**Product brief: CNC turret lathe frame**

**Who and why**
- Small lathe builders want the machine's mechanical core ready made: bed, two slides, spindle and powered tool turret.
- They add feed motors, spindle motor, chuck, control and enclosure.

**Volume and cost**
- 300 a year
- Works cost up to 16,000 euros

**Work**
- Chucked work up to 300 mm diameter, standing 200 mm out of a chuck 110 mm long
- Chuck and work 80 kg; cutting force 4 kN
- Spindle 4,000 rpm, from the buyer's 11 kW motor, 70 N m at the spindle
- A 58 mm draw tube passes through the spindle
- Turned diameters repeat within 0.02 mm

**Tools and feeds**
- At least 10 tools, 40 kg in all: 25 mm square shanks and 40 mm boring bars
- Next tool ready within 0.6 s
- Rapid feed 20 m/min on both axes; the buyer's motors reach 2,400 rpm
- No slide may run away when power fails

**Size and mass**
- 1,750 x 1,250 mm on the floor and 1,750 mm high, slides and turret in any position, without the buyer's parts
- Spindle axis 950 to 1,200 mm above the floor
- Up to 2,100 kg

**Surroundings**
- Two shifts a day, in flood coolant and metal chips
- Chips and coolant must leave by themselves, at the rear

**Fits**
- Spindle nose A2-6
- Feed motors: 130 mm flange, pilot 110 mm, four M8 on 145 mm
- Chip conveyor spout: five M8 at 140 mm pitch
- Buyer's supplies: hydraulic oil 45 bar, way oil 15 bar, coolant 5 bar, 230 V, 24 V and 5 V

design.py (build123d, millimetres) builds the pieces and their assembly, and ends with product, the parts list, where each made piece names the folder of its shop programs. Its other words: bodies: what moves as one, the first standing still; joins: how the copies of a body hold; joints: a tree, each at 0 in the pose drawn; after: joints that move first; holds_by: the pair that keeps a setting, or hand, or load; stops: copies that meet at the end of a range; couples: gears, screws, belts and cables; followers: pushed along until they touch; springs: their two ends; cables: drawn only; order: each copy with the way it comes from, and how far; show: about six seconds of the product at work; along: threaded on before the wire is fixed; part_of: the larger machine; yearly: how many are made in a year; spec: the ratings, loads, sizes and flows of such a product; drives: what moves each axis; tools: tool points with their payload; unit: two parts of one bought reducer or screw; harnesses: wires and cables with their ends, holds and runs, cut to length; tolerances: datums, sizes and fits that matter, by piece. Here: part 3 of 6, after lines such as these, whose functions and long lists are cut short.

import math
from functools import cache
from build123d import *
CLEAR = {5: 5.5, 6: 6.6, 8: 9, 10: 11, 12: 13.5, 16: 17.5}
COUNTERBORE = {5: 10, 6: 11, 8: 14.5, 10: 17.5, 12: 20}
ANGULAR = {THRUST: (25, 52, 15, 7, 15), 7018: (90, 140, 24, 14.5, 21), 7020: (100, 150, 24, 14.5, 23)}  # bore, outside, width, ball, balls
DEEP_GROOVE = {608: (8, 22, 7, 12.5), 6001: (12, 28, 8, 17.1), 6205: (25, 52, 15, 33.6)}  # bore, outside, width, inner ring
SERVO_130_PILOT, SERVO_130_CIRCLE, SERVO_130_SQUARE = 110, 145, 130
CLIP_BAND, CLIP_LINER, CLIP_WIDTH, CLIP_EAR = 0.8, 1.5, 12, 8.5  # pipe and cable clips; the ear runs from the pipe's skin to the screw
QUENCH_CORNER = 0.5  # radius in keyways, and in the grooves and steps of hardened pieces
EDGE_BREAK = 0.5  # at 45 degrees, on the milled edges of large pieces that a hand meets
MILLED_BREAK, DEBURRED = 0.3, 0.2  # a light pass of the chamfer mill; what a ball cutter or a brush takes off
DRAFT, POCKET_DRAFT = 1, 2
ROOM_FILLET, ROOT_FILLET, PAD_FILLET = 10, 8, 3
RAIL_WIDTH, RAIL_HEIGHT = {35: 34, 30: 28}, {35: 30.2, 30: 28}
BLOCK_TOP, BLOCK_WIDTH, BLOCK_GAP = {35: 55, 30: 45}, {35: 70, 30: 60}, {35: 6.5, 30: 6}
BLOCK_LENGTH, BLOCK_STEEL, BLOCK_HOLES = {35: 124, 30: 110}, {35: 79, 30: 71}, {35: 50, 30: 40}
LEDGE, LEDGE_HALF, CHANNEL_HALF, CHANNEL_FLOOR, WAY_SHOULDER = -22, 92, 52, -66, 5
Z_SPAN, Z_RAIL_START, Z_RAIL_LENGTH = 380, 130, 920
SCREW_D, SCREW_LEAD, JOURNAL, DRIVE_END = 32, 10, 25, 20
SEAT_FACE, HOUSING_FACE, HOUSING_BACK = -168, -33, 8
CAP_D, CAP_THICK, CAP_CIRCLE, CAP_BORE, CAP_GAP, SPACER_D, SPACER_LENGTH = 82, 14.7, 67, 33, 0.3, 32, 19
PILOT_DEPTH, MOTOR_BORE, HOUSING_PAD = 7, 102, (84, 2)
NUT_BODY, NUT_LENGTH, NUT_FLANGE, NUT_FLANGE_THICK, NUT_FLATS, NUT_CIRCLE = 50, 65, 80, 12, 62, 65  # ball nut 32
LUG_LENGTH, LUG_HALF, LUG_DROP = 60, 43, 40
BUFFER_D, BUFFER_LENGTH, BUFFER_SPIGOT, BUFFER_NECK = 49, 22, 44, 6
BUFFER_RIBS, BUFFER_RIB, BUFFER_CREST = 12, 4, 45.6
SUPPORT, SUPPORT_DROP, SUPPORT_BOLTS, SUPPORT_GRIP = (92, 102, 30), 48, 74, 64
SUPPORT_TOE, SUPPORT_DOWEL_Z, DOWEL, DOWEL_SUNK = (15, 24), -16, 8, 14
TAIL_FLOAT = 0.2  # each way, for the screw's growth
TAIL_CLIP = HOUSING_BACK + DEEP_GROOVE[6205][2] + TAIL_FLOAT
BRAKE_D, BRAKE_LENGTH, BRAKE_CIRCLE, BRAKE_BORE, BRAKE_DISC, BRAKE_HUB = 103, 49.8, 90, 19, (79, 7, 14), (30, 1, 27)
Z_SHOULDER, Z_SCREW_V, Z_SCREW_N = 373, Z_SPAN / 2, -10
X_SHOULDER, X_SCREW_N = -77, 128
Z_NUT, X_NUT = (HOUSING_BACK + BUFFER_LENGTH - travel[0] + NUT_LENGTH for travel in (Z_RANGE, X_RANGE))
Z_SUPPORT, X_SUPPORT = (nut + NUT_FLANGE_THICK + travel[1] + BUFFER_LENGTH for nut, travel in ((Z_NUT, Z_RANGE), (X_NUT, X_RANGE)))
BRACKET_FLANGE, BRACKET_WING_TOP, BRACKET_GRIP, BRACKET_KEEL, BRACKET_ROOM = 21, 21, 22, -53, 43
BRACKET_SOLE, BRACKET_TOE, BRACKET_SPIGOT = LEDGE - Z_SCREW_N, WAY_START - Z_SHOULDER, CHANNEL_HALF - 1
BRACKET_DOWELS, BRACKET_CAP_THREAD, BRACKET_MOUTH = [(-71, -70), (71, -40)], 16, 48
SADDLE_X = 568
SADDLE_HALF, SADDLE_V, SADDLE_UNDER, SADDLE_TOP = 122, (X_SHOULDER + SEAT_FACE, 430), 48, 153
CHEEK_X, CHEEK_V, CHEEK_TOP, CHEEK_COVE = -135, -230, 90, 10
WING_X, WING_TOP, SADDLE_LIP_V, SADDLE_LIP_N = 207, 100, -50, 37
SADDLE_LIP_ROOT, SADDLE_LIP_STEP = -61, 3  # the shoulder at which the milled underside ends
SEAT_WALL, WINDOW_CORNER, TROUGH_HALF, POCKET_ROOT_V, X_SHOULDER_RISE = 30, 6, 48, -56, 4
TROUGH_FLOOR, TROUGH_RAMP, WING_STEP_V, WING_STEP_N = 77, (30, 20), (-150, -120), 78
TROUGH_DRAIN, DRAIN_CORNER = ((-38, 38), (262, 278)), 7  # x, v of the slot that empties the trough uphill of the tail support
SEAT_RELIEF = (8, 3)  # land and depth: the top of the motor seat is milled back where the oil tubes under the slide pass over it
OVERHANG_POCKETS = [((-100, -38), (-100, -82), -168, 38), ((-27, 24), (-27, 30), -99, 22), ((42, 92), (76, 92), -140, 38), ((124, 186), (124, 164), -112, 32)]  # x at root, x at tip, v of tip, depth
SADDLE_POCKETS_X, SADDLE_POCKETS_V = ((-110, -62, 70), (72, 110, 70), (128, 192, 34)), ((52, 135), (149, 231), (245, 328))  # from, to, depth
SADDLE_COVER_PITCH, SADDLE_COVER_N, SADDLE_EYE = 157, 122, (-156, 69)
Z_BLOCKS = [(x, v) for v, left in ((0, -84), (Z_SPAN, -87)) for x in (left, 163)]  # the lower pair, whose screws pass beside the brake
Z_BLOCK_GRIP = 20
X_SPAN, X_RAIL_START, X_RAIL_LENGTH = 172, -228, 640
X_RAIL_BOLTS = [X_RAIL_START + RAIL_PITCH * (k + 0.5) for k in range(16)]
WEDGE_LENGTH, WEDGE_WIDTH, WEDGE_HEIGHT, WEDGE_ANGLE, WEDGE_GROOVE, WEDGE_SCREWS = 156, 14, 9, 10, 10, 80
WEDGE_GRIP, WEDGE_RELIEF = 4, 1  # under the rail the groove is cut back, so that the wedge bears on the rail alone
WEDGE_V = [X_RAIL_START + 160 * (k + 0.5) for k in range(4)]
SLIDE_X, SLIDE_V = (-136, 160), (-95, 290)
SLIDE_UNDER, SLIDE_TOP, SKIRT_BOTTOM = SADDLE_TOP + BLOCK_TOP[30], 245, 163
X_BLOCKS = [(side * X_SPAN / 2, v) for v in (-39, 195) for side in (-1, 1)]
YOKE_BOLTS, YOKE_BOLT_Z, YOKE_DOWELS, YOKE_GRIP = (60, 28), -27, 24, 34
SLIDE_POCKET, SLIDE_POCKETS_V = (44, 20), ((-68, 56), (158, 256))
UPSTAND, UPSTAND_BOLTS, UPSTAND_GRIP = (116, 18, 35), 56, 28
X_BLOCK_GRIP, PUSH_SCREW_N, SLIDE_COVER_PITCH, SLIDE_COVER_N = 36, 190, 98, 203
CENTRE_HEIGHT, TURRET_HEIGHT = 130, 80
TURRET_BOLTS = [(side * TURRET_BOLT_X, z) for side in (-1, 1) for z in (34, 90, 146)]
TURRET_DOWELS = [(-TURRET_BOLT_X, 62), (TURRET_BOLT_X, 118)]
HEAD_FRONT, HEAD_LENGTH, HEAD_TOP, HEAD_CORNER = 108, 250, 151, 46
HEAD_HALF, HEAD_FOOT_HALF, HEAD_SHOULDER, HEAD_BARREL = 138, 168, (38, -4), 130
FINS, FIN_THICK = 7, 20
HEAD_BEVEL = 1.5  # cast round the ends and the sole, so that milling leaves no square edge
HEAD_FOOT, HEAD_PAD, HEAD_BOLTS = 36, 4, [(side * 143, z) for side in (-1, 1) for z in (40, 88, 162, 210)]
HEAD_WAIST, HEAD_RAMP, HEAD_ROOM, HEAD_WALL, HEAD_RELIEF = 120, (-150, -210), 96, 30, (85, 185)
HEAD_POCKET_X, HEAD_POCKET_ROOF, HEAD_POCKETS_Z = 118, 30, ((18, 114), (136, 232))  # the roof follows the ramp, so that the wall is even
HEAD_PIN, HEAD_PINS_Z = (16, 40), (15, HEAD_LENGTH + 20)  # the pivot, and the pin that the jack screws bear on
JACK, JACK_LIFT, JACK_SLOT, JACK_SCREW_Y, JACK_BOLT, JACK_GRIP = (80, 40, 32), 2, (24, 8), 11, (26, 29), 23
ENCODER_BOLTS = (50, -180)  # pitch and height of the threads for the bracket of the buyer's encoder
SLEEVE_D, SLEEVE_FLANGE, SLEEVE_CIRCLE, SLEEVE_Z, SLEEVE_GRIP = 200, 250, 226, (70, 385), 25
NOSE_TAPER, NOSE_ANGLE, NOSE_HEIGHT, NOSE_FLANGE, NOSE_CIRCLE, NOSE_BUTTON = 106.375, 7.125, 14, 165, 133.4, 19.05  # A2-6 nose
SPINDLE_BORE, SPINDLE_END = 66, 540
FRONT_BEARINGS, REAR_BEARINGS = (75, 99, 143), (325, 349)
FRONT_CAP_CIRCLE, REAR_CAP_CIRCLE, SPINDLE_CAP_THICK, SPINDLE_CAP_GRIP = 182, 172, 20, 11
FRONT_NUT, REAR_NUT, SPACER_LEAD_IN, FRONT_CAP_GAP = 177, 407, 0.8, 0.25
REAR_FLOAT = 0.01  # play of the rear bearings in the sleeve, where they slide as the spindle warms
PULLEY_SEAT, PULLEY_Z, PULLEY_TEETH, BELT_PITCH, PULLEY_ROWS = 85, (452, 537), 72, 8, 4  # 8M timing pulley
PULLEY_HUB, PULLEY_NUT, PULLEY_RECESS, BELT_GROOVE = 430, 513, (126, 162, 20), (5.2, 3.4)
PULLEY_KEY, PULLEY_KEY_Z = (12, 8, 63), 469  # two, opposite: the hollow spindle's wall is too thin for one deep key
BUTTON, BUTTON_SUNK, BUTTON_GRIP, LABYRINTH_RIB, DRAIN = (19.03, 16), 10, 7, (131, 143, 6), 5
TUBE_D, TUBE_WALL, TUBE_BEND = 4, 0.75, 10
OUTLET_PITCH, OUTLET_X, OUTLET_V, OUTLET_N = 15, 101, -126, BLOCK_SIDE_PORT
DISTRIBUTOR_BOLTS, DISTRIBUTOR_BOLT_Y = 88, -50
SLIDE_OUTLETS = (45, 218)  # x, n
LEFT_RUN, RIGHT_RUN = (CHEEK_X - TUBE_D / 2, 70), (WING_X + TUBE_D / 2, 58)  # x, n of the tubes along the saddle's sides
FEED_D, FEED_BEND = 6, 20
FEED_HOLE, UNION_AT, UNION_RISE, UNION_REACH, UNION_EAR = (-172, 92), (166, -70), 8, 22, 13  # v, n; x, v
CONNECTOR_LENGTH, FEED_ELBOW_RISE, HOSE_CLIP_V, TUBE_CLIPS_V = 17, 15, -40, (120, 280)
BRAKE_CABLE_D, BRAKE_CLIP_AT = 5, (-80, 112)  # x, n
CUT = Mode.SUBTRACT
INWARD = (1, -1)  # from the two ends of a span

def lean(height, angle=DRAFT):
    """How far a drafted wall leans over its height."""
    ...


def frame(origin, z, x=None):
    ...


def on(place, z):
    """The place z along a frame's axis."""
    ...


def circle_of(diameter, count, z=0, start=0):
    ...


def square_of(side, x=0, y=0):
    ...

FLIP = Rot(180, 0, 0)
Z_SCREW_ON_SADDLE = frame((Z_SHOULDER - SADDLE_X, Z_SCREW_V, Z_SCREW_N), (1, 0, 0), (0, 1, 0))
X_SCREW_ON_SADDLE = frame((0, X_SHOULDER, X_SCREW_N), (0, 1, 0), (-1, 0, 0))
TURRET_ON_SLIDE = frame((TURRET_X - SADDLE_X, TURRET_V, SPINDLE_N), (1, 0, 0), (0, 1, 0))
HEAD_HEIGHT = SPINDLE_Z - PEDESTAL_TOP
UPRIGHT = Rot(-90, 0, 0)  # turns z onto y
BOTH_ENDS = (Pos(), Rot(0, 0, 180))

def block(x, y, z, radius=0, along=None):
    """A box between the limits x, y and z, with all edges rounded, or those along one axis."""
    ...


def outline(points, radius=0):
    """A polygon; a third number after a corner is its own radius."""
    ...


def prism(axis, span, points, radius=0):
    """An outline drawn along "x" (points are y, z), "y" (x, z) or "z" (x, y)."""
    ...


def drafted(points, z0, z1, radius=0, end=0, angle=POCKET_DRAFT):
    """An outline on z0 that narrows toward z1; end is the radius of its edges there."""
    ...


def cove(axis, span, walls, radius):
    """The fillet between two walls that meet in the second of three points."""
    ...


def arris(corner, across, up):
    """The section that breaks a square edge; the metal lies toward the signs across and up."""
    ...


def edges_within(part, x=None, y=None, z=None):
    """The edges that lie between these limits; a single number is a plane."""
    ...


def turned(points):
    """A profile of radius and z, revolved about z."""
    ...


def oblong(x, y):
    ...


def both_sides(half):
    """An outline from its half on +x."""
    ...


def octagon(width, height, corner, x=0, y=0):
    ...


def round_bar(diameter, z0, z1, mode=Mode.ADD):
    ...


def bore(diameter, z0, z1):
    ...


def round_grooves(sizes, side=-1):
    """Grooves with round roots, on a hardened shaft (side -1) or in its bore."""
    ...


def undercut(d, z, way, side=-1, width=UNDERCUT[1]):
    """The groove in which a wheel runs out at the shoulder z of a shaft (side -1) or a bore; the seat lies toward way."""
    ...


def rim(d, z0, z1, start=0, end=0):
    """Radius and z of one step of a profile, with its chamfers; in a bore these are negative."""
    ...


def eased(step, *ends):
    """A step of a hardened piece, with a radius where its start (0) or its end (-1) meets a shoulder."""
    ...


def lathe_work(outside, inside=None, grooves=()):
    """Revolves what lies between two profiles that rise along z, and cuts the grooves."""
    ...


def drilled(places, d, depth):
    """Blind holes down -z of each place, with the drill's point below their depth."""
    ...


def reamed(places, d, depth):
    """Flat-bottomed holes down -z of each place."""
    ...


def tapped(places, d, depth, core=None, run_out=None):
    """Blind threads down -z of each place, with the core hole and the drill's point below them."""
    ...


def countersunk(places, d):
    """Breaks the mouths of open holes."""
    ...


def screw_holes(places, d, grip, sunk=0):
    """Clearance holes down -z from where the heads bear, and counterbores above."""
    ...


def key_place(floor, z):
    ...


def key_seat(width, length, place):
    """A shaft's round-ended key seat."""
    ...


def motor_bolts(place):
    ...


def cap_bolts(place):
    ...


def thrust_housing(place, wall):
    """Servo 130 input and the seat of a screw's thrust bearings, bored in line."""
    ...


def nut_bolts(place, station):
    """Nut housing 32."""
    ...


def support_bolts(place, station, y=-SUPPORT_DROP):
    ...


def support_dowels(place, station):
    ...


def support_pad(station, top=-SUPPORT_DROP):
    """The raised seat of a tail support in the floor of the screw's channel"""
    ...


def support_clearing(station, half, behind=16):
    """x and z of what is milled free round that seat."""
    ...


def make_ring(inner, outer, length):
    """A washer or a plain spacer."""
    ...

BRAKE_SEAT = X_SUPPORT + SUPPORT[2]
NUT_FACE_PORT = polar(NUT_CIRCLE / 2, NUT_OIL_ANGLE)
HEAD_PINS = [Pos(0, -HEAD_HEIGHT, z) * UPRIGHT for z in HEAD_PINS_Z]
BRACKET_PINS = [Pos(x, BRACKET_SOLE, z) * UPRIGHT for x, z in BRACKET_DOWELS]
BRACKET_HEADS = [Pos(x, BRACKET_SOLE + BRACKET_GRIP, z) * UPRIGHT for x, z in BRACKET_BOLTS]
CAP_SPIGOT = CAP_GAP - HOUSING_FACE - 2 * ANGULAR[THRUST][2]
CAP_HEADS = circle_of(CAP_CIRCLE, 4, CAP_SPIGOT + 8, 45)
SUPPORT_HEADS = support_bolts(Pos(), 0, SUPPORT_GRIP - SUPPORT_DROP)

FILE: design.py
def bracket_casting(sole=BRACKET_SOLE):
    """Parted on y = 0, through the screw's axis."""
    half, back, square, boss = CHANNEL_HALF - 2, SEAT_FACE + BRACKET_FLANGE, SERVO_130_SQUARE / 2, CHANNEL_HALF - 5
    wall, edge, toe, relief = HOUSING_FACE - HOUSING_PAD[1], square - lean(square), BRACKET_TOE, BRACKET_SOLE + 2
    plan = both_sides([(LEDGE_HALF - 2, -HOUSING_BACK - 2), (LEDGE_HALF - 2, -SEAT_FACE - 10, 6), (square, -SEAT_FACE - 4, 4), (square, 2 - SEAT_FACE)])
    with BuildPart() as flange:
        add(prism("z", (SEAT_FACE, back + 2), both_sides([(edge - 5, -square), (edge, 5 - square), (square, 0), (edge, square - 5), (edge - 5, square)])))
        add(prism("x", (-square, square), [(-square, SEAT_FACE), (square, SEAT_FACE), (square, back - lean(square)), (0, back), (-square, back - lean(square))]), mode=Mode.INTERSECT)
    with BuildPart() as bracket:
        # wings; their soles run out where they leave the bed
        run_out = toe - 4 + 2 * (relief - sole)
        add([flange.part, prism("x", (-LEDGE_HALF, LEDGE_HALF), [(relief, SEAT_FACE), (relief, toe - 4), (sole, run_out), (sole, HOUSING_BACK), (BRACKET_WING_TOP, HOUSING_BACK), (BRACKET_WING_TOP, SEAT_FACE)])])
        for y in (relief, BRACKET_WING_TOP):
            fillet(edges_within(bracket, (-square, square), y), PAD_FILLET)
        add(UPRIGHT * (drafted(plan, 0, square, angle=DRAFT) + drafted(plan, 0, -square, angle=DRAFT)), mode=Mode.INTERSECT)
        with BuildPart() as keel:
            add([flange.part, prism("z", (SEAT_FACE, HOUSING_BACK), both_sides([(half - 1, BRACKET_KEEL, 20), (half - 0.5, relief - 10, 4), (half + 10, relief + 0.5)]))])
            fillet(edges_within(keel, (-edge + 0.5, edge - 0.5), (BRACKET_KEEL, 0), (back - 2, back)).sort_by(Axis.Y)[:-1], PAD_FILLET)
        with BuildPart() as housing:
            round_bar(2 * boss, wall, HOUSING_BACK)
            add(block((-half, half), (0, BRACKET_WING_TOP), (wall, HOUSING_BACK)))
            fillet(edges_within(housing, (-boss, boss), BRACKET_WING_TOP), ROOT_FILLET)
        # the coupling's room is cored, open above, and flared toward the motor
        with BuildPart(mode=CUT) as room:
            add(prism("z", (back, wall), both_sides([(BRACKET_ROOM, -BRACKET_ROOM, 40), (BRACKET_ROOM, square)])))
            fillet(edges_within(room, z=wall).sort_by(Axis.Y)[:-1], PAD_FILLET)
            add(turned([(0, back), (BRACKET_MOUTH, back), (BRACKET_MOUTH - 8, back + 14), (0, back + 14)]))
    return bracket.part


def make_motor_bracket():
    with BuildPart() as bracket:
        add(bracket_casting())
        add([block((side * BRACKET_SPIGOT, side * Z_SPAN), (BRACKET_KEEL, BRACKET_SOLE), (BRACKET_TOE - 18, 3 * HOUSING_BACK), 10, Axis.Y) for side in (-1, 1)], mode=CUT)  # soles
        thrust_housing(Pos(), BRACKET_FLANGE)
        bore(HOUSING_PAD[0], SEAT_FACE, HOUSING_FACE)
        with Locations(*motor_bolts(Pos())):
            bore(8, -BRACKET_FLANGE, 0)
        with Locations(*cap_bolts(Pos())):  # tapped from the back
            bore(6, -BRACKET_CAP_THREAD, 0)
            bore(CLEAR[6], HOUSING_FACE - HOUSING_BACK, -BRACKET_CAP_THREAD)
        screw_holes(BRACKET_HEADS, 10, BRACKET_GRIP, 12)
        with Locations(*BRACKET_PINS):
            bore(DOWEL, 0, BRACKET_WING_TOP - BRACKET_SOLE)
    return bracket.part


CAP_TOP = CAP_SPIGOT + CAP_THICK
CAP_OUTSIDE = [(25.45, 0), (25.95, 0.5), (25.95, CAP_SPIGOT), (CAP_D / 2, CAP_SPIGOT), (CAP_D / 2, CAP_TOP - 1), (CAP_D / 2 - 1, CAP_TOP)]
CAP_INSIDE = [(BUFFER_SPIGOT / 2, 0), (BUFFER_SPIGOT / 2, 2), (CAP_BORE / 2, 2), (CAP_BORE / 2, CAP_TOP)]


def make_bearing_cap():
    """The spigot's end, which clamps the outer rings, lies on z = 0; the flange stays clear of the housing."""
    with BuildPart() as cap:
        add(turned(CAP_OUTSIDE + CAP_INSIDE[::-1]))
        screw_holes(CAP_HEADS, 6, CAP_THICK, CAP_THICK)
    return cap.part


def make_screw_spacer():
    return make_ring(JOURNAL + 0.05, SPACER_D, SPACER_LENGTH)


BUFFER_OUTSIDE = [*rim(BUFFER_SPIGOT + 0.1, -BUFFER_NECK, 0, 1), (BUFFER_D / 2, 0), (BUFFER_D / 2 - lean(BUFFER_LENGTH), BUFFER_LENGTH, 1.5)]
BUFFER_INSIDE = [(SCREW_D / 2 + 1.5, -BUFFER_NECK), (SCREW_D / 2 + 2, BUFFER_LENGTH, 1.5)]
BRAKE_BOLTS = circle_of(BRAKE_CIRCLE, 3, SUPPORT[2], 90)


def make_buffer():
    """Its shoulder lies on z = 0, and a ribbed spigot holds it in the bore"""
    with BuildPart() as buffer:
        lathe_work(BUFFER_OUTSIDE, BUFFER_INSIDE)
        with PolarLocations((BUFFER_CREST - BUFFER_RIB) / 2, BUFFER_RIBS):
            lathe_work(rim(BUFFER_RIB, 1.5 - BUFFER_NECK, 0, 1))
    return buffer.part


def make_tail_support():
    """Holds the screw's floating bearing, and on X the brake"""
    width, height, thick = SUPPORT
    with BuildPart() as support:
        add(block((-width / 2, width / 2), (-SUPPORT_DROP, height - SUPPORT_DROP), (0, thick)))
        add(block((-width / 2, width / 2), (-SUPPORT_DROP, SUPPORT_TOE[0] - SUPPORT_DROP), (-SUPPORT_TOE[1], 0)))
        with Locations(*support_dowels(Pos(), 0)):
            bore(DOWEL, 0, SUPPORT_TOE[0])
        bore(BUFFER_SPIGOT, 0, thick)
        bore(DEEP_GROOVE[6205][1], HOUSING_BACK - TAIL_FLOAT, thick)
        bore(55, TAIL_CLIP, TAIL_CLIP + 2.15)  # circlip
        screw_holes(SUPPORT_HEADS, 8, SUPPORT_GRIP, height - SUPPORT_GRIP)
        tapped(BRAKE_BOLTS, 5, 11.5)
    return support.part


# ======== Saddle and cross slide; x from the X screw, y = v, z = n

WEDGE_X = X_SPAN / 2 + RAIL_WIDTH[30] / 2
WEDGE_LEAN = math.tan(math.radians(WEDGE_ANGLE))
DISTRIBUTOR_ON_SADDLE = frame((OUTLET_X, OUTLET_V, SADDLE_UNDER), (0, 0, -1), (-1, 0, 0))
DISTRIBUTOR_ON_SLIDE = frame((SLIDE_OUTLETS[0], SLIDE_V[0], SLIDE_OUTLETS[1]), (0, -1, 0), (-1, 0, 0))
Z_BLOCK_HEADS = [Pos(*p, BLOCK_TOP[35] + Z_BLOCK_GRIP) for at in Z_BLOCKS for p in square_of(BLOCK_HOLES[35], *at)]
X_BLOCK_HEADS = [Pos(*p, SLIDE_UNDER + X_BLOCK_GRIP) for at in X_BLOCKS for p in square_of(BLOCK_HOLES[30], *at)]
WEDGE_HEADS = [Pos(6.8, side * WEDGE_SCREWS / 2, WEDGE_GRIP - WEDGE_HEIGHT) for side in (-1, 1)]
SADDLE_CREST = SADDLE_TOP + X_SHOULDER_RISE
WEDGES = [Pos(WEDGE_X, v, SADDLE_CREST) for v in WEDGE_V]
SKIRT = (X_SPAN + BLOCK_WIDTH[30]) / 2
PUSH_SCREW_TIPS = [frame((-SKIRT, v, PUSH_SCREW_N), (-1, 0, 0)) for _, v in X_BLOCKS[::2]]
YOKE, YOKE_TOP = X_SCREW_ON_SADDLE * Pos(0, 0, X_NUT), SLIDE_UNDER - X_SCREW_N
YOKE_THREADS = [Pos(side * YOKE_BOLTS[0] / 2, YOKE_TOP, YOKE_BOLT_Z + row * YOKE_BOLTS[1] / 2) * UPRIGHT for side in (-1, 1) for row in (-1, 1)]
YOKE_PINS = [Pos(side * YOKE_DOWELS / 2, YOKE_TOP, YOKE_BOLT_Z) * UPRIGHT for side in (-1, 1)]
YOKE_PORT = frame((*NUT_FACE_PORT, -LUG_LENGTH), (0, 0, -1), (0, 1, 0))
YOKE_OUTLINE = both_sides([(LUG_HALF - 1, -LUG_DROP, 20), (LUG_HALF - 1, YOKE_TOP)])
FEED_PASSAGE = frame((SADDLE_HALF + 2, *FEED_HOLE), (1, 0, 0))
FEED_UNION = Pos(*UNION_AT, WING_TOP)
TUBE_CLIPS = [frame((x, v, n), (side, 0, 0), (0, 0, 1)) for x, n, side in ((CHEEK_X, LEFT_RUN[1], -1), (WING_X, RIGHT_RUN[1], 1)) for v in TUBE_CLIPS_V]
HOSE_CLIP = Pos(UNION_AT[0], HOSE_CLIP_V, SLIDE_TOP) * Rot(0, 0, 180)
BRAKE_CLIP = frame((BRAKE_CLIP_AT[0], SADDLE_V[1], BRAKE_CLIP_AT[1]), (0, 1, 0), (0, 0, -1))
Z_NUT_X = Z_SHOULDER + Z_NUT - SADDLE_X
# Seats of the Z blocks; the upper pair bears against the lip
Z_BLOCK_SEATS = ((-BLOCK_WIDTH[35] / 2, BLOCK_WIDTH[35] / 2 + 2), (Z_SPAN - BLOCK_WIDTH[35] / 2 - 2, SADDLE_V[1]))


def distributor_bolts(place, z=0):
    return [place * Pos(side * DISTRIBUTOR_BOLTS / 2, DISTRIBUTOR_BOLT_Y, z) for side in (-1, 1)]


def clip_screw(place, d, z=0):
    return place * Pos(d / 2 + CLIP_EAR, 0, z)


def x_way_cuts(top):
    """x and n of what is milled from the saddle, up to the level top. Rail bed 30: a shoulder left of each rail, and a wedge groove right of the second."""
    left, floor = X_SPAN - WEDGE_X, SADDLE_CREST - WEDGE_GROOVE
    flank = [(WEDGE_X + WEDGE_WIDTH + (n - SADDLE_CREST) * WEDGE_LEAN, n) for n in (floor, top)]
    return [oblong((-WEDGE_X, 8 - left), (SADDLE_TOP, top)), [(left, top), (left, SADDLE_TOP), (WEDGE_X - WEDGE_RELIEF, SADDLE_TOP), (WEDGE_X - WEDGE_RELIEF, floor), *flank]]


SADDLE_LIP = [(SADDLE_LIP_ROOT, SADDLE_UNDER + 1), (SADDLE_LIP_ROOT, SADDLE_UNDER - SADDLE_LIP_STEP), (SADDLE_LIP_V, SADDLE_LIP_N + 4, 6), (SADDLE_LIP_V + 0.5, SADDLE_LIP_N), (Z_BLOCK_SEATS[0][0], SADDLE_LIP_N), (Z_BLOCK_SEATS[0][0], SADDLE_UNDER + 1)]
CHEEK_END = oblong((CHEEK_X - 20, -SADDLE_HALF), (SADDLE_V[0] - 20, CHEEK_V))
SEAT_OUTLINE = octagon(SERVO_130_SQUARE - 2, SERVO_130_SQUARE, 8, 0, X_SCREW_N)
WINDOW_V = (SADDLE_V[0] + SEAT_WALL, X_SHOULDER + HOUSING_FACE + HOUSING_PAD[1])
SEAT_TOP = X_SCREW_N + SERVO_130_SQUARE / 2
TUBE_RELIEF = oblong((SADDLE_V[0] + SEAT_RELIEF[0], WINDOW_V[0] + 5), (SEAT_TOP - SEAT_RELIEF[1], SLIDE_UNDER))
X_CLEARING = support_clearing(X_SUPPORT, TROUGH_HALF + 1, 110)  # out of the front end, where the support goes in
BRAKE_ROOM = (BRAKE_D + 2, SADDLE_V[1] - X_SHOULDER, BRAKE_SEAT - 1)


def housing_pad(rise=HOUSING_PAD[1]):
    """The raised seat of the X screw's bearing cap"""
    foot, wall = TROUGH_HALF - 2, HOUSING_FACE + HOUSING_PAD[1]
    return turned([(0, wall - rise), (foot - rise, wall - rise), (foot, wall), (0, wall)])


def wing_corner():
    """What lies beyond the drafted edge on which the wing narrows toward the motor's seat."""
    root, tip = Vector(SADDLE_HALF + 3, SADDLE_V[0], SADDLE_UNDER), Vector(WING_X, SADDLE_LIP_ROOT - 1, SADDLE_UNDER)
    height = SADDLE_CREST - SADDLE_UNDER
    return frame(root, (0, 0, 1), tip - root) * prism("x", (-SEAT_WALL, Z_SPAN), [(-lean(height), -height), (lean(height), height), (-WING_X, height), (-WING_X, -height)])


def saddle_casting():
    """Parted along its underside; the coupling's window is cored."""
    rear, front = SADDLE_V
    middle, start = SERVO_130_SQUARE / 2 - 1, X_SHOULDER + HOUSING_BACK - 4
    flank = [(SADDLE_HALF + lean(SADDLE_CREST - SADDLE_UNDER), SADDLE_UNDER), (SADDLE_HALF, SADDLE_CREST), (middle, SADDLE_CREST), (middle - 6, SADDLE_TOP - 2)]
    with BuildPart() as trough:
        add(drafted(oblong((-TROUGH_HALF, TROUGH_HALF), (start, front + 20)), SADDLE_CREST, TROUGH_FLOOR, 10, angle=1.5))
        add(prism("x", (-middle, middle), [(start, TROUGH_FLOOR), (start + TROUGH_RAMP[0], TROUGH_FLOOR), (start, TROUGH_FLOOR + TROUGH_RAMP[1])]), mode=CUT)
        fillet([edge for edge in trough.edges() if edge.bounding_box().max.Z < X_SCREW_N], 5)
    with BuildPart() as saddle:
        add(prism("x", (0, WING_X), [(rear, SADDLE_UNDER), (front, SADDLE_UNDER), (front, WING_TOP), (WING_STEP_V[1], WING_TOP, 10), (WING_STEP_V[0], WING_STEP_N, 10), (rear, WING_STEP_N)]))
        add(prism("y", SADDLE_V, [*flank, (6 - middle, SADDLE_TOP - 2), (-middle, SADDLE_TOP), (-middle - 4, SADDLE_CREST), (-SADDLE_HALF, SADDLE_CREST), (-SADDLE_HALF, SADDLE_UNDER)]))
        fillet(edges_within(saddle, (SADDLE_HALF, SADDLE_HALF + 2), z=(WING_STEP_N, WING_TOP)), 6)  # cove along the wing
        add(wing_corner(), mode=CUT)
        add(block((CHEEK_X, 0), SADDLE_V, (SADDLE_UNDER, CHEEK_TOP)))
        # the lip that the upper blocks bear against
        add(prism("x", (CHEEK_X, WING_X), SADDLE_LIP))
        root = SADDLE_UNDER - Z_SCREW_N  # lug of the Z nut
        add(Z_SCREW_ON_SADDLE * prism("z", (Z_NUT - LUG_LENGTH, Z_NUT), both_sides([(LUG_HALF - 1, -LUG_DROP, 20), (LUG_HALF + 1, root, 6), (LUG_HALF + 9, root), (LUG_HALF + 9, root + 2)])))
        # motor seat, the screw's trough, thrust housing and coupling window
        add(prism("y", (rear, rear + SEAT_WALL), SEAT_OUTLINE))
        add(cove("x", (-middle, middle), [(WINDOW_V[1], SADDLE_TOP - 2), (WINDOW_V[0], SADDLE_TOP - 2), (WINDOW_V[0], SLIDE_UNDER)], 5))
        add(trough.part, mode=CUT)
        add(X_SCREW_ON_SADDLE * support_pad(X_SUPPORT))
        with Locations(X_SCREW_ON_SADDLE):
            add(turned([(0, HOUSING_FACE), (TROUGH_HALF - 1, HOUSING_FACE), (TROUGH_HALF - 1, HOUSING_BACK - 6, 3), (BUFFER_D / 2 + 6, HOUSING_BACK - 4), (BUFFER_D / 2 + 2, HOUSING_BACK), (0, HOUSING_BACK)]))
        # coves at the foot of the housing
        foot = [(middle - 6, SADDLE_TOP - 2), *[(math.sqrt((TROUGH_HALF - 1.1) ** 2 - (n - X_SCREW_N) ** 2), n) for n in (SADDLE_TOP - 2, SADDLE_CREST)]]
        add([cove("y", (WINDOW_V[1], start - 4), [(side * x, n) for x, n in foot], 6) for side in (-1, 1)])
        add(block((-TROUGH_HALF, TROUGH_HALF), WINDOW_V, (SADDLE_UNDER, SLIDE_UNDER), WINDOW_CORNER, Axis.Z), mode=CUT)
        add(X_SCREW_ON_SADDLE * housing_pad())
        # pockets between the ribs of the overhang, and under the ways
        add([drafted([(base[0], POCKET_ROOT_V), (tip[0], v), (tip[1], v), (base[1], POCKET_ROOT_V)], SADDLE_LIP_N + 4, SADDLE_UNDER + depth, 8, 4, 4) for base, tip, v, depth in OVERHANG_POCKETS], mode=CUT)
        add([drafted(oblong(x, v), SADDLE_UNDER, SADDLE_UNDER + depth, 12, 8) for *x, depth in SADDLE_POCKETS_X for v in SADDLE_POCKETS_V], mode=CUT)
    return saddle.part


SADDLE_THREADS = [  # places, size, depth
    (nut_bolts(Z_SCREW_ON_SADDLE, Z_NUT), 8, 16),
    (motor_bolts(X_SCREW_ON_SADDLE), 8, 20),
    (cap_bolts(X_SCREW_ON_SADDLE), 6, 14),
    (support_bolts(X_SCREW_ON_SADDLE, X_SUPPORT), 8, 19),
    ([Pos(side * X_SPAN / 2, v, SADDLE_TOP) for side in (-1, 1) for v in X_RAIL_BOLTS], 8, 17),
    ([on(wedge * head, WEDGE_HEIGHT - WEDGE_GRIP - WEDGE_GROOVE) for wedge in WEDGES for head in WEDGE_HEADS], 5, 13),
    (distributor_bolts(DISTRIBUTOR_ON_SADDLE), 6, 12),
    ([frame((-SADDLE_HALF, SADDLE_V[0] + 14 + SADDLE_COVER_PITCH * k, SADDLE_COVER_N), (-1, 0, 0)) for k in range(4)], 6, 12),  # for the way cover
    ([frame((CHEEK_X, *SADDLE_EYE), (-1, 0, 0))], 12, 20),  # for a lifting eye
    ([frame((WING_X, Z_SCREW_V - 48, SADDLE_EYE[1] + 12), (1, 0, 0))], 12, 20),  # for a second eye
    ([FEED_UNION * Pos(UNION_EAR, 0), clip_screw(BRAKE_CLIP, BRAKE_CABLE_D), *[clip_screw(clip, TUBE_D) for clip in TUBE_CLIPS]], 5, 10.5),
]
SADDLE_EDGES = [  # broken: axis, span, section
    *[("y", (SADDLE_V[0] - 1, SADDLE_V[1] + 1), arris(corner, side, -1)) for corner, side in (
        ((CHEEK_X, CHEEK_TOP), 1), ((-SADDLE_HALF, SADDLE_CREST), 1), ((-WEDGE_X, SADDLE_CREST), -1), ((X_SPAN - WEDGE_X, SADDLE_CREST), -1), ((SADDLE_HALF, SADDLE_CREST), -1), ((WING_X, WING_TOP), -1),
        ((WEDGE_X - WEDGE_RELIEF, SADDLE_TOP), -1), ((WEDGE_X + WEDGE_WIDTH, SADDLE_CREST), 1))],
    *[("y", span, arris((x, SADDLE_UNDER), side, 1)) for x, side, span in (
        (CHEEK_X, 1, (SADDLE_V[0], SADDLE_LIP_ROOT - 2)), (CHEEK_X, 1, (0, Z_SPAN)), (WING_X, -1, (0, Z_SPAN)))],
    *[("x", (CHEEK_X - 1, WING_X + 1), arris(*edge)) for edge in (
        ((SADDLE_V[0], SADDLE_UNDER), 1, 1), ((Z_BLOCK_SEATS[0][0], SADDLE_LIP_N), -1, 1), ((SADDLE_V[1], BLOCK_TOP[35]), -1, 1), ((SADDLE_V[1], SADDLE_CREST), -1, -1),
        ((SADDLE_V[0], SEAT_TOP), 1, -1), ((SADDLE_V[0] + SEAT_RELIEF[0], SEAT_TOP), -1, -1), ((WINDOW_V[0], SEAT_TOP - SEAT_RELIEF[1]), -1, -1),
        ((SADDLE_LIP_ROOT, SADDLE_UNDER - SADDLE_LIP_STEP), 1, 1))],
    *[("y", (Z_SCREW_V - LUG_HALF, Z_SCREW_V + LUG_HALF), arris((x, Z_SCREW_N - LUG_DROP), side, 1)) for x, side in zip((Z_NUT_X - LUG_LENGTH, Z_NUT_X), INWARD)],
    *[("y", (TROUGH_DRAIN[1][1], SADDLE_V[1] + 1), arris((side * (TROUGH_HALF + 1), SADDLE_TOP - 2), side, -1)) for side in (-1, 1)],
    *[("z", (SADDLE_UNDER - 1, SADDLE_CREST + 1), arris(*edge)) for edge in (((-SADDLE_HALF, SADDLE_V[0]), 1, 1), ((CHEEK_X, SADDLE_V[1]), 1, -1), ((WING_X, SADDLE_V[1]), -1, -1))],
]


def make_saddle():
    with BuildPart() as saddle:
        add(saddle_casting())
        add(prism("z", (SADDLE_UNDER, CHEEK_TOP), CHEEK_END, CHEEK_COVE), mode=CUT)
        add([block((CHEEK_X, WING_X), v, (SADDLE_UNDER, BLOCK_TOP[35])) for v in Z_BLOCK_SEATS], mode=CUT)
        add([prism("y", SADDLE_V, section) for section in x_way_cuts(SADDLE_CREST)], mode=CUT)
        add(X_SCREW_ON_SADDLE * prism("y", (-SUPPORT_DROP, SADDLE_CREST), X_CLEARING, 10), mode=CUT)
        add(block(*TROUGH_DRAIN, (SADDLE_UNDER, X_SCREW_N - SUPPORT_DROP), DRAIN_CORNER, Axis.Z), mode=CUT)
        add(prism("x", (-SADDLE_HALF, SADDLE_HALF), TUBE_RELIEF), mode=CUT)
        add([prism(*edge) for edge in SADDLE_EDGES], mode=CUT)
        with Locations(Z_SCREW_ON_SADDLE):
            bore(NUT_BODY, Z_NUT - LUG_LENGTH, Z_NUT)
        with Locations(X_SCREW_ON_SADDLE):
            bore(*BRAKE_ROOM)
        thrust_housing(X_SCREW_ON_SADDLE, SEAT_WALL + WINDOW_CORNER)
        screw_holes(Z_BLOCK_HEADS, 8, Z_BLOCK_GRIP, SADDLE_TOP)
        for threads in SADDLE_THREADS:
            tapped(*threads)
        reamed(support_dowels(X_SCREW_ON_SADDLE, X_SUPPORT), DOWEL, DOWEL_SUNK + 2)
        drilled([FEED_PASSAGE], FEED_D + 2, SADDLE_HALF - TROUGH_HALF + 4)
        # The edges of the ends, the sides, the motor's bore, the overhang and the open counterbores are broken
        rear, front = SADDLE_V
        overhang = saddle.faces().filter_by(Plane.XY).filter_by_position(Axis.Z, SADDLE_UNDER - 0.1, SADDLE_UNDER + 0.1).sort_by(Axis.Y)[0]
        wing = saddle.faces().filter_by(GeomType.PLANE).filter_by(lambda side: side.normal_at().X > 0.8 and side.normal_at().Y < -0.3).sort_by(SortBy.AREA)[-1]
        burrs = [*edges_within(saddle, y=rear), *edges_within(saddle, x=CHEEK_X), *edges_within(saddle, x=WING_X), *wing.edges(),
                 *edges_within(saddle, x=(CHEEK_X, SADDLE_HALF - 2), y=front), *edges_within(saddle, y=front).filter_by(lambda edge: edge.length > 40),
                 *edges_within(overhang, (-SADDLE_HALF, WING_X - 5), (rear + 5, SADDLE_LIP_ROOT - 2.5)), *edges_within(overhang, (CHEEK_X, -SADDLE_HALF), (rear, CHEEK_V)),
                 *edges_within(saddle, x=-SADDLE_HALF, z=(CHEEK_TOP + 1, SADDLE_CREST - 1)), *edges_within(saddle, z=SADDLE_CREST).filter_by(GeomType.CIRCLE),
                 edges_within(saddle, y=rear + PILOT_DEPTH).sort_by(SortBy.RADIUS)[0]]
        chamfer(list(dict.fromkeys(burrs)), DEBURRED)
    return saddle.part

def make_rail_wedge():
    """Its top lies on z = 0. The side on x = 0 presses the rail's foot against the shoulder, at the shoulder's height"""
    with BuildPart() as wedge:
        add(prism("y", (-WEDGE_LENGTH / 2, WEDGE_LENGTH / 2), [(0, 0), (0, -WEDGE_HEIGHT), (WEDGE_WIDTH - WEDGE_HEIGHT * WEDGE_LEAN, -WEDGE_HEIGHT), (WEDGE_WIDTH, 0)]))
        screw_holes(WEDGE_HEADS, 5, WEDGE_GRIP, WEDGE_HEIGHT)
    return wedge.part


UPSTAND_ON_SLIDE = Pos(SLIDE_OUTLETS[0], SLIDE_V[0], SLIDE_TOP)
UPSTAND_SEATS = [Pos(side * UPSTAND_BOLTS / 2, UPSTAND[1] / 2) for side in (-1, 1)]
UPSTAND_THREADS = (distributor_bolts(UPSTAND_ON_SLIDE.inverse() * DISTRIBUTOR_ON_SLIDE), 6, 10)
SLIDE_COVER_THREADS = ([frame((SLIDE_X[0], SLIDE_V[0] + 15 + SLIDE_COVER_PITCH * k, SLIDE_COVER_N), (-1, 0, 0)) for k in range(4)], 6, 12)
SLIDE_TOP_THREADS = {  # places, size, depth
    "upstand": ([UPSTAND_ON_SLIDE * seat for seat in UPSTAND_SEATS], 6, 14),
    "turret": ([TURRET_ON_SLIDE * Pos(x, -CENTRE_HEIGHT, z) * UPRIGHT for x, z in TURRET_BOLTS], 12, 26),  # they also take the eyes that lift the slide
    "hose clip": ([clip_screw(HOSE_CLIP, FEED_D)], 5, 10.5),
}
RISER_PINS = [Pos(x, -CENTRE_HEIGHT, z) * UPRIGHT for x, z in TURRET_DOWELS]


def slide_pockets():
    half, depth = SLIDE_POCKET
    return [drafted(oblong((-half, half), v), SLIDE_UNDER, SLIDE_UNDER + depth, 12, 8) for v in SLIDE_POCKETS_V]


def slide_casting():
    """Parted along its top."""
    with BuildPart() as slide:
        add(block(SLIDE_X, SLIDE_V, (SLIDE_UNDER, SLIDE_TOP)))
        for x in ((SLIDE_X[0], -SKIRT - 1), (SKIRT, -SLIDE_X[0])):  # the blocks are pushed against the right skirt
            add(block(x, SLIDE_V, (SKIRT_BOTTOM, SLIDE_UNDER)))
        add(slide_pockets(), mode=CUT)
    return slide.part


def make_cross_slide():
    with BuildPart() as slide:
        add(slide_casting())
        screw_holes([YOKE * on(seat, YOKE_GRIP) for seat in YOKE_THREADS], 10, YOKE_GRIP, SLIDE_TOP - SLIDE_UNDER - YOKE_GRIP)
        screw_holes(X_BLOCK_HEADS, 8, X_BLOCK_GRIP, SLIDE_TOP - SLIDE_UNDER - X_BLOCK_GRIP)
        for threads in (*SLIDE_TOP_THREADS.values(), SLIDE_COVER_THREADS):
            tapped(*threads)
        drilled([TURRET_ON_SLIDE * pin for pin in RISER_PINS] + [YOKE * pin * FLIP for pin in YOKE_PINS], DOWEL, DOWEL_SUNK + 2)
        with Locations(*PUSH_SCREW_TIPS):
            bore(6, 0, -SLIDE_X[0] - SKIRT)
        outer = [*edges_within(slide, z=SLIDE_TOP), *edges_within(slide, z=SKIRT_BOTTOM), *edges_within(slide, x=SLIDE_X[0]), *edges_within(slide, x=SLIDE_X[1]).filter_by(Axis.Z)]
        chamfer(list(dict.fromkeys(outer)), MILLED_BREAK)
    return slide.part


def make_upstand():
    """Carries the oil distributor at the slide's rear end"""
    width, thick, height = UPSTAND
    with BuildPart() as upstand:
        add(block((-width / 2, width / 2), (0, thick), (0, height)))
        screw_holes([on(seat, UPSTAND_GRIP) for seat in UPSTAND_SEATS], 6, UPSTAND_GRIP, height)
        tapped(*UPSTAND_THREADS)
    return upstand.part


def make_nut_yoke():
    """Carries the X nut under the cross slide; the nut's flange seats on z = 0"""
    with BuildPart() as yoke:
        add(prism("z", (-LUG_LENGTH, 0), YOKE_OUTLINE))
        bore(NUT_BODY, -LUG_LENGTH, 0)
        tapped(nut_bolts(Pos(), 0), 8, 16)
        tapped(YOKE_THREADS, 10, 19)
        drilled(YOKE_PINS, DOWEL, DOWEL_SUNK + 2)
        tapped([YOKE_PORT], 6, 8, run_out=LUG_LENGTH)  # oil to the nut
    return yoke.part


# ======== Headstock; z along the spindle from the face of the nose, y up

PULLEY_KEYS = [end * key_place(PULLEY_SEAT / 2 - 5, PULLEY_KEY_Z) for end in BOTH_ENDS]
CHUCK_HOLES = [p * FLIP for p in circle_of(NOSE_CIRCLE, 12)[1:]]
# Where the screws' heads bear
HEADSTOCK_HEADS = [Pos(x, HEAD_FOOT - HEAD_HEIGHT, z) * UPRIGHT for x, z in HEAD_BOLTS]
SLEEVE_HEADS = [p * FLIP for p in circle_of(SLEEVE_CIRCLE, 8, HEAD_FRONT - SLEEVE_GRIP, 22.5)]
FRONT_CAP_HEADS = [p * FLIP for p in circle_of(FRONT_CAP_CIRCLE, 8, SLEEVE_Z[0] - SPINDLE_CAP_GRIP, 22.5)]
REAR_CAP_HEADS = circle_of(REAR_CAP_CIRCLE, 6, SLEEVE_Z[1] + SPINDLE_CAP_GRIP)


HEAD_OUTLINE = both_sides([(HEAD_FOOT_HALF, -HEAD_HEIGHT), (HEAD_FOOT_HALF, HEAD_SHOULDER[1]), (HEAD_HALF, HEAD_SHOULDER[0], 6), (HEAD_HALF, HEAD_TOP - HEAD_CORNER), (HEAD_HALF - HEAD_CORNER, HEAD_TOP), (0, HEAD_TOP + lean(HEAD_HALF - HEAD_CORNER))])
JACK_BLOCK = Pos(0, JACK_LIFT - HEAD_HEIGHT, HEAD_LENGTH)
JACK_HEADS = [Pos(side * JACK_BOLT[0], JACK_BOLT[1], JACK_GRIP) for side in (-1, 1)]
JACK_TIPS = [frame((side * HEAD_PIN[0] / 2, JACK_SCREW_Y, HEAD_PINS_Z[1] - HEAD_LENGTH), (side, 0, 0)) for side in (-1, 1)]
HEAD_THREADS = [  # places, size, depth
    ([p * FLIP for p in circle_of(SLEEVE_CIRCLE, 8, 0, 22.5)], 12, 24),
    ([JACK_BLOCK * head * Pos(0, 0, -JACK_GRIP) for head in JACK_HEADS], 8, 19),
    ([Pos(*HEAD_OUTLINE[5], z) * UPRIGHT for z in (FIN_THICK / 2, HEAD_LENGTH - FIN_THICK / 2)], 10, 20),  # for lifting eyes
    ([Pos(side * ENCODER_BOLTS[0] / 2, ENCODER_BOLTS[1], HEAD_LENGTH) for side in (-1, 1)], 8, 16),
]
OPEN_HEAD_THREADS = HEAD_THREADS[2:]


def head_room(reach=20):
    """The cored foot, open below"""
    with BuildPart() as hollow:
        with BuildSketch(Plane.XY.offset(HEAD_WALL)) as section:
            add(outline(oblong((-HEAD_ROOM, HEAD_ROOM), (-HEAD_HEIGHT - reach, 0))))
            Circle(HEAD_BARREL, mode=CUT)
            fillet(section.vertices(), 12)
        extrude(amount=HEAD_LENGTH - 2 * HEAD_WALL)
        fillet(hollow.edges().filter_by(Axis.Z, reverse=True), 10)
    return hollow.part


def head_relief():
    """The bore stays as cast between the sleeve's two seats"""
    r, (start, end) = SLEEVE_D / 2, HEAD_RELIEF
    return turned([(0, start - 6), (r - 6, start - 6), (r + 4, start + 4, 6), (r + 4, end - 4, 6), (r - 6, end + 6), (0, end + 6)])


def head_recesses():
    """The gaps between the fins, which run round the barrel and down both sides, and the pockets of the bolts."""
    pitch, foot, out = (HEAD_LENGTH - FIN_THICK) / (FINS - 1), HEAD_FOOT - HEAD_HEIGHT, HEAD_FOOT_HALF + 32
    with BuildPart() as gap:
        with BuildSketch() as section:
            add(outline(both_sides([(HEAD_WAIST, 0), (HEAD_WAIST, HEAD_RAMP[0]), (out, HEAD_RAMP[1]), (out, out)])))
            Circle(HEAD_BARREL, mode=CUT)
            fillet(section.vertices(), 10)
        extrude(amount=pitch - FIN_THICK)
        fillet(gap.edges().filter_by(Axis.Z, reverse=True), 4)
    with BuildPart() as pockets:
        section = [(HEAD_POCKET_X, foot - HEAD_PAD), (out, foot - HEAD_PAD), (out, HEAD_RAMP[1] - HEAD_POCKET_ROOF), (HEAD_POCKET_X, HEAD_RAMP[0] - HEAD_POCKET_ROOF)]
        add([prism("z", span, section) for span in HEAD_POCKETS_Z])
        fillet(pockets.edges(), 6)
        mirror(about=Plane.YZ)
    with BuildPart() as recesses:
        with Locations(*[(0, 0, FIN_THICK + pitch * k) for k in range(FINS - 1)]):
            add(gap.part)
        add(pockets.part)
    return recesses.part


HEAD_BOLT_PADS = [(sorted((side * (HEAD_POCKET_X + 10), side * HEAD_FOOT_HALF)), (z0 + 9.5, z1 - 9.5)) for side in (-1, 1) for z0, z1 in HEAD_POCKETS_Z]  # x, z
HEAD_EDGES = [("z", z, arris((side * HEAD_FOOT_HALF, HEAD_FOOT - HEAD_HEIGHT), -side, -1)) for side in (-1, 1) for _, z in HEAD_BOLT_PADS[:2]]


def head_outside(foot=HEAD_FOOT):
    """The headstock without its hollows; it is parted on x = 0."""
    with BuildPart() as head:
        add(prism("z", (0, HEAD_LENGTH), HEAD_OUTLINE))
        chamfer(head.edges().filter_by(Plane.XY) + edges_within(head, y=-HEAD_HEIGHT).filter_by(Axis.Z), HEAD_BEVEL)
        add(head_recesses(), mode=CUT)
        add([block(x, (-HEAD_HEIGHT, foot - HEAD_HEIGHT), z) for x, z in HEAD_BOLT_PADS])
        fillet([edge for x, z in HEAD_BOLT_PADS for edge in edges_within(head, x, HEAD_FOOT - HEAD_PAD - HEAD_HEIGHT, z)], PAD_FILLET)
    return head.part


def make_headstock():
    """Its front face lies on z = 0."""
    with BuildPart() as head:
        add(head_outside())
        add([head_room(), head_relief()], mode=CUT)
        add(turned([(0, 0), *rim(SLEEVE_D, 0, HEAD_LENGTH, -EDGE_BREAK, -EDGE_BREAK), (0, HEAD_LENGTH)]), mode=CUT)
        chamfer(edges_within(head, (-HEAD_ROOM, HEAD_ROOM), -HEAD_HEIGHT), EDGE_BREAK)
        add([prism(*edge) for edge in HEAD_EDGES], mode=CUT)
        for threads in HEAD_THREADS:
            tapped(*threads)
        for places, d, _ in OPEN_HEAD_THREADS:
            countersunk(places, d)
        screw_holes(HEADSTOCK_HEADS, 16, HEAD_FOOT)
        reamed([HEAD_PINS[0] * FLIP], HEAD_PIN[0], HEAD_PIN[1] / 2 + 2)
    return head.part


def make_jack_block():
    """Its two screws bear on a pin in the bed, and swing the headstock about its pivot"""
    width, height, length = JACK
    with BuildPart() as fork:
        add(block((-width / 2, width / 2), (0, height), (0, length)))
        add(block((-JACK_SLOT[0] / 2, JACK_SLOT[0] / 2), (0, height), (JACK_SLOT[1], length)), mode=CUT)
        screw_holes(JACK_HEADS, 8, JACK_GRIP, length)
        with Locations(*JACK_TIPS):
            bore(10, 0, width / 2)
    return fork.part


SPACER_Z = FRONT_BEARINGS[1] + ANGULAR[7020][2]
COLLAR_Z = FRONT_BEARINGS[2] + ANGULAR[7020][2]
LABYRINTH_Z = REAR_BEARINGS[1] + ANGULAR[7018][2]
SLEEVE_FIT = SLEEVE_D - 0.03
SLEEVE_SEATS = [(ANGULAR[7020][1], SLEEVE_Z[0], COLLAR_Z), (ANGULAR[7018][1] + REAR_FLOAT, REAR_BEARINGS[0] - 4, SLEEVE_Z[1])]
SLEEVE_OUTSIDE = [*rim(SLEEVE_FLANGE, SLEEVE_Z[0], HEAD_FRONT - 11, 2), *rim(SLEEVE_FLANGE + 6, HEAD_FRONT - 10, HEAD_FRONT, 0.5, 0.5), *rim(SLEEVE_FIT, HEAD_FRONT, SLEEVE_Z[1], 0, 2)]
SLEEVE_INSIDE = [*rim(*SLEEVE_SEATS[0], -1), *rim(136, COLLAR_Z, SLEEVE_SEATS[1][1]), *rim(*SLEEVE_SEATS[1], 0, -1)]
SLEEVE_GROOVES = [undercut(SLEEVE_D, HEAD_FRONT, 1), undercut(SLEEVE_SEATS[0][0], COLLAR_Z, -1, 1), undercut(*SLEEVE_SEATS[1][:2], 1, 1)]
SLEEVE_THREADS = [([p * FLIP for p in circle_of(FRONT_CAP_CIRCLE, 8, SLEEVE_Z[0], 22.5)], 8, 17), (circle_of(REAR_CAP_CIRCLE, 6, SLEEVE_Z[1]), 8, 17)]
SLEEVE_JACKS = [p * FLIP for p in circle_of(SLEEVE_CIRCLE, 2, SLEEVE_Z[0], 90)]
SLEEVE_MOUTHS = [([on(head, HEAD_FRONT - SLEEVE_Z[0] - SLEEVE_GRIP) for head in SLEEVE_HEADS], COUNTERBORE[12]), (SLEEVE_JACKS, 12)]


def make_spindle_sleeve():
    with BuildPart() as sleeve:
        lathe_work(SLEEVE_OUTSIDE, SLEEVE_INSIDE, SLEEVE_GROOVES)
        screw_holes(SLEEVE_HEADS, 12, SLEEVE_GRIP, SLEEVE_GRIP)
        for threads in SLEEVE_THREADS:
            tapped(*threads)
        with Locations(*SLEEVE_JACKS):  # for jacking screws and lifting eyes
            bore(12, SLEEVE_Z[0] - HEAD_FRONT, 0)
        for mouths in SLEEVE_MOUTHS:
            countersunk(*mouths)
    return sleeve.part


SPINDLE_THREADS = [(100, FRONT_NUT - 2, FRONT_NUT + 26), (90, REAR_NUT - 2, PULLEY_HUB), (80, PULLEY_NUT - 2, SPINDLE_END)]  # pitch 2
SPINDLE_SEATS = [(d, start, nut[1] - 4) for (d, start), nut in zip(((100, FRONT_BEARINGS[0]), (90, REAR_BEARINGS[0]), (PULLEY_SEAT, PULLEY_HUB)), SPINDLE_THREADS)]
NOSE_BACK = SLEEVE_Z[0] - SPINDLE_CAP_THICK - 1
NOSE_CONE = [(NOSE_TAPER / 2 - lean(z, NOSE_ANGLE), z) for z in (1 - NOSE_HEIGHT, 0)]
SPINDLE_OUTSIDE = [(NOSE_CONE[0][0] - 1, -NOSE_HEIGHT), *NOSE_CONE, *rim(NOSE_FLANGE, 0, NOSE_BACK, 1, 1), *eased(rim(112, NOSE_BACK, FRONT_BEARINGS[0], 0, 0.5), 0),
                   *rim(100, FRONT_BEARINGS[0], SPINDLE_THREADS[0][2], 0, 1.5), (48.5, REAR_BEARINGS[0]), *rim(90, REAR_BEARINGS[0], PULLEY_HUB, 0, 1),
                   *rim(*SPINDLE_SEATS[2], 0, 1), *rim(80, SPINDLE_SEATS[2][2], SPINDLE_END, 0, 1.5)]
SPINDLE_INSIDE = rim(SPINDLE_BORE, -NOSE_HEIGHT, SPINDLE_END, -2, -2)
SPINDLE_GROOVES = [(104.6, 108, -2, 0), *[undercut(d, start, 1) for d, start, _ in SPINDLE_SEATS], *[(d - 3, d, start - 4, start) for d, start, _ in SPINDLE_THREADS]]
SPINDLE_LABYRINTH = [(r, z, QUENCH_CORNER) for r, z in oblong((LABYRINTH_RIB[0] / 2 - 0.5, LABYRINTH_RIB[1] / 2 + 0.5), (NOSE_BACK - LABYRINTH_RIB[2], NOSE_BACK + 1))]
BUTTON_SEAT = Pos(NOSE_CIRCLE / 2, 0, BUTTON_SUNK) * FLIP


def make_spindle():
    """A2-6 nose."""
    with BuildPart() as spindle:
        lathe_work(SPINDLE_OUTSIDE, SPINDLE_INSIDE)
        round_grooves(SPINDLE_GROOVES)
        add(turned(SPINDLE_LABYRINTH), mode=CUT)
        tapped(CHUCK_HOLES, 12, 22)
        countersunk(CHUCK_HOLES, 12)
        reamed([on(BUTTON_SEAT, BUTTON_SUNK)], NOSE_BUTTON, BUTTON_SUNK)
        tapped([BUTTON_SEAT], 8, 16)
        for place in PULLEY_KEYS:
            key_seat(*PULLEY_KEY[::2], place)
    return spindle.part


BUTTON_OUTSIDE = rim(BUTTON[0], 0, BUTTON[1], 0.5, 1)


def make_drive_button():
    """A2-6"""
    with BuildPart() as button:
        lathe_work(BUTTON_OUTSIDE)
        screw_holes([Pos(0, 0, BUTTON_GRIP)], 8, BUTTON_GRIP, BUTTON[1])
    return button.part


FRONT_CAP_FACE, FRONT_CAP_BACK, REAR_CAP_FACE = SLEEVE_Z[0] - SPINDLE_CAP_THICK, SLEEVE_Z[0] - FRONT_CAP_GAP, SLEEVE_Z[1] + SPINDLE_CAP_THICK
FRONT_CAP_OUTSIDE = [*rim(LABYRINTH_RIB[1], FRONT_CAP_FACE - LABYRINTH_RIB[2], FRONT_CAP_FACE), *rim(202, FRONT_CAP_FACE, FRONT_CAP_BACK, 1, 0.5), *rim(149.94, FRONT_CAP_BACK, FRONT_BEARINGS[0], 0, 0.5)]
FRONT_CAP_INSIDE = [*rim(LABYRINTH_RIB[0], FRONT_CAP_FACE - LABYRINTH_RIB[2], FRONT_CAP_FACE), *rim(112.8, FRONT_CAP_FACE, SLEEVE_Z[0] + 2), *rim(138, SLEEVE_Z[0] + 2, FRONT_BEARINGS[0])]
FRONT_CAP_GROOVES = [(112.8, 119, FRONT_CAP_FACE + z, FRONT_CAP_FACE + z + 4) for z in (4, 12)]
FRONT_CAP_DRAINS = ([frame((0, -101, FRONT_CAP_FACE + z), (0, -1, 0)) for z in (6, 14)], DRAIN, 42)
REAR_CAP_OUTSIDE = [*rim(139.94, SLEEVE_Z[1] - 5, SLEEVE_Z[1], 0.5), *rim(194, SLEEVE_Z[1], REAR_CAP_FACE, 0.5, 1)]
REAR_CAP_INSIDE = rim(108.8, SLEEVE_Z[1] - 5, REAR_CAP_FACE, -0.5)
REAR_CAP_GROOVES = [(108.8, 115, SLEEVE_Z[1] + z, SLEEVE_Z[1] + z + 4) for z in (2, 10)]


def make_front_cap():
    """Clamps the front bearings' outer rings before its flange seats. Its rib runs in the groove behind the nose, and its grooves drain downward"""
    with BuildPart() as cap:
        lathe_work(FRONT_CAP_OUTSIDE, FRONT_CAP_INSIDE, FRONT_CAP_GROOVES)
        screw_holes(FRONT_CAP_HEADS, 8, SPINDLE_CAP_GRIP, SPINDLE_CAP_THICK)
        drilled(*FRONT_CAP_DRAINS)
    return cap.part
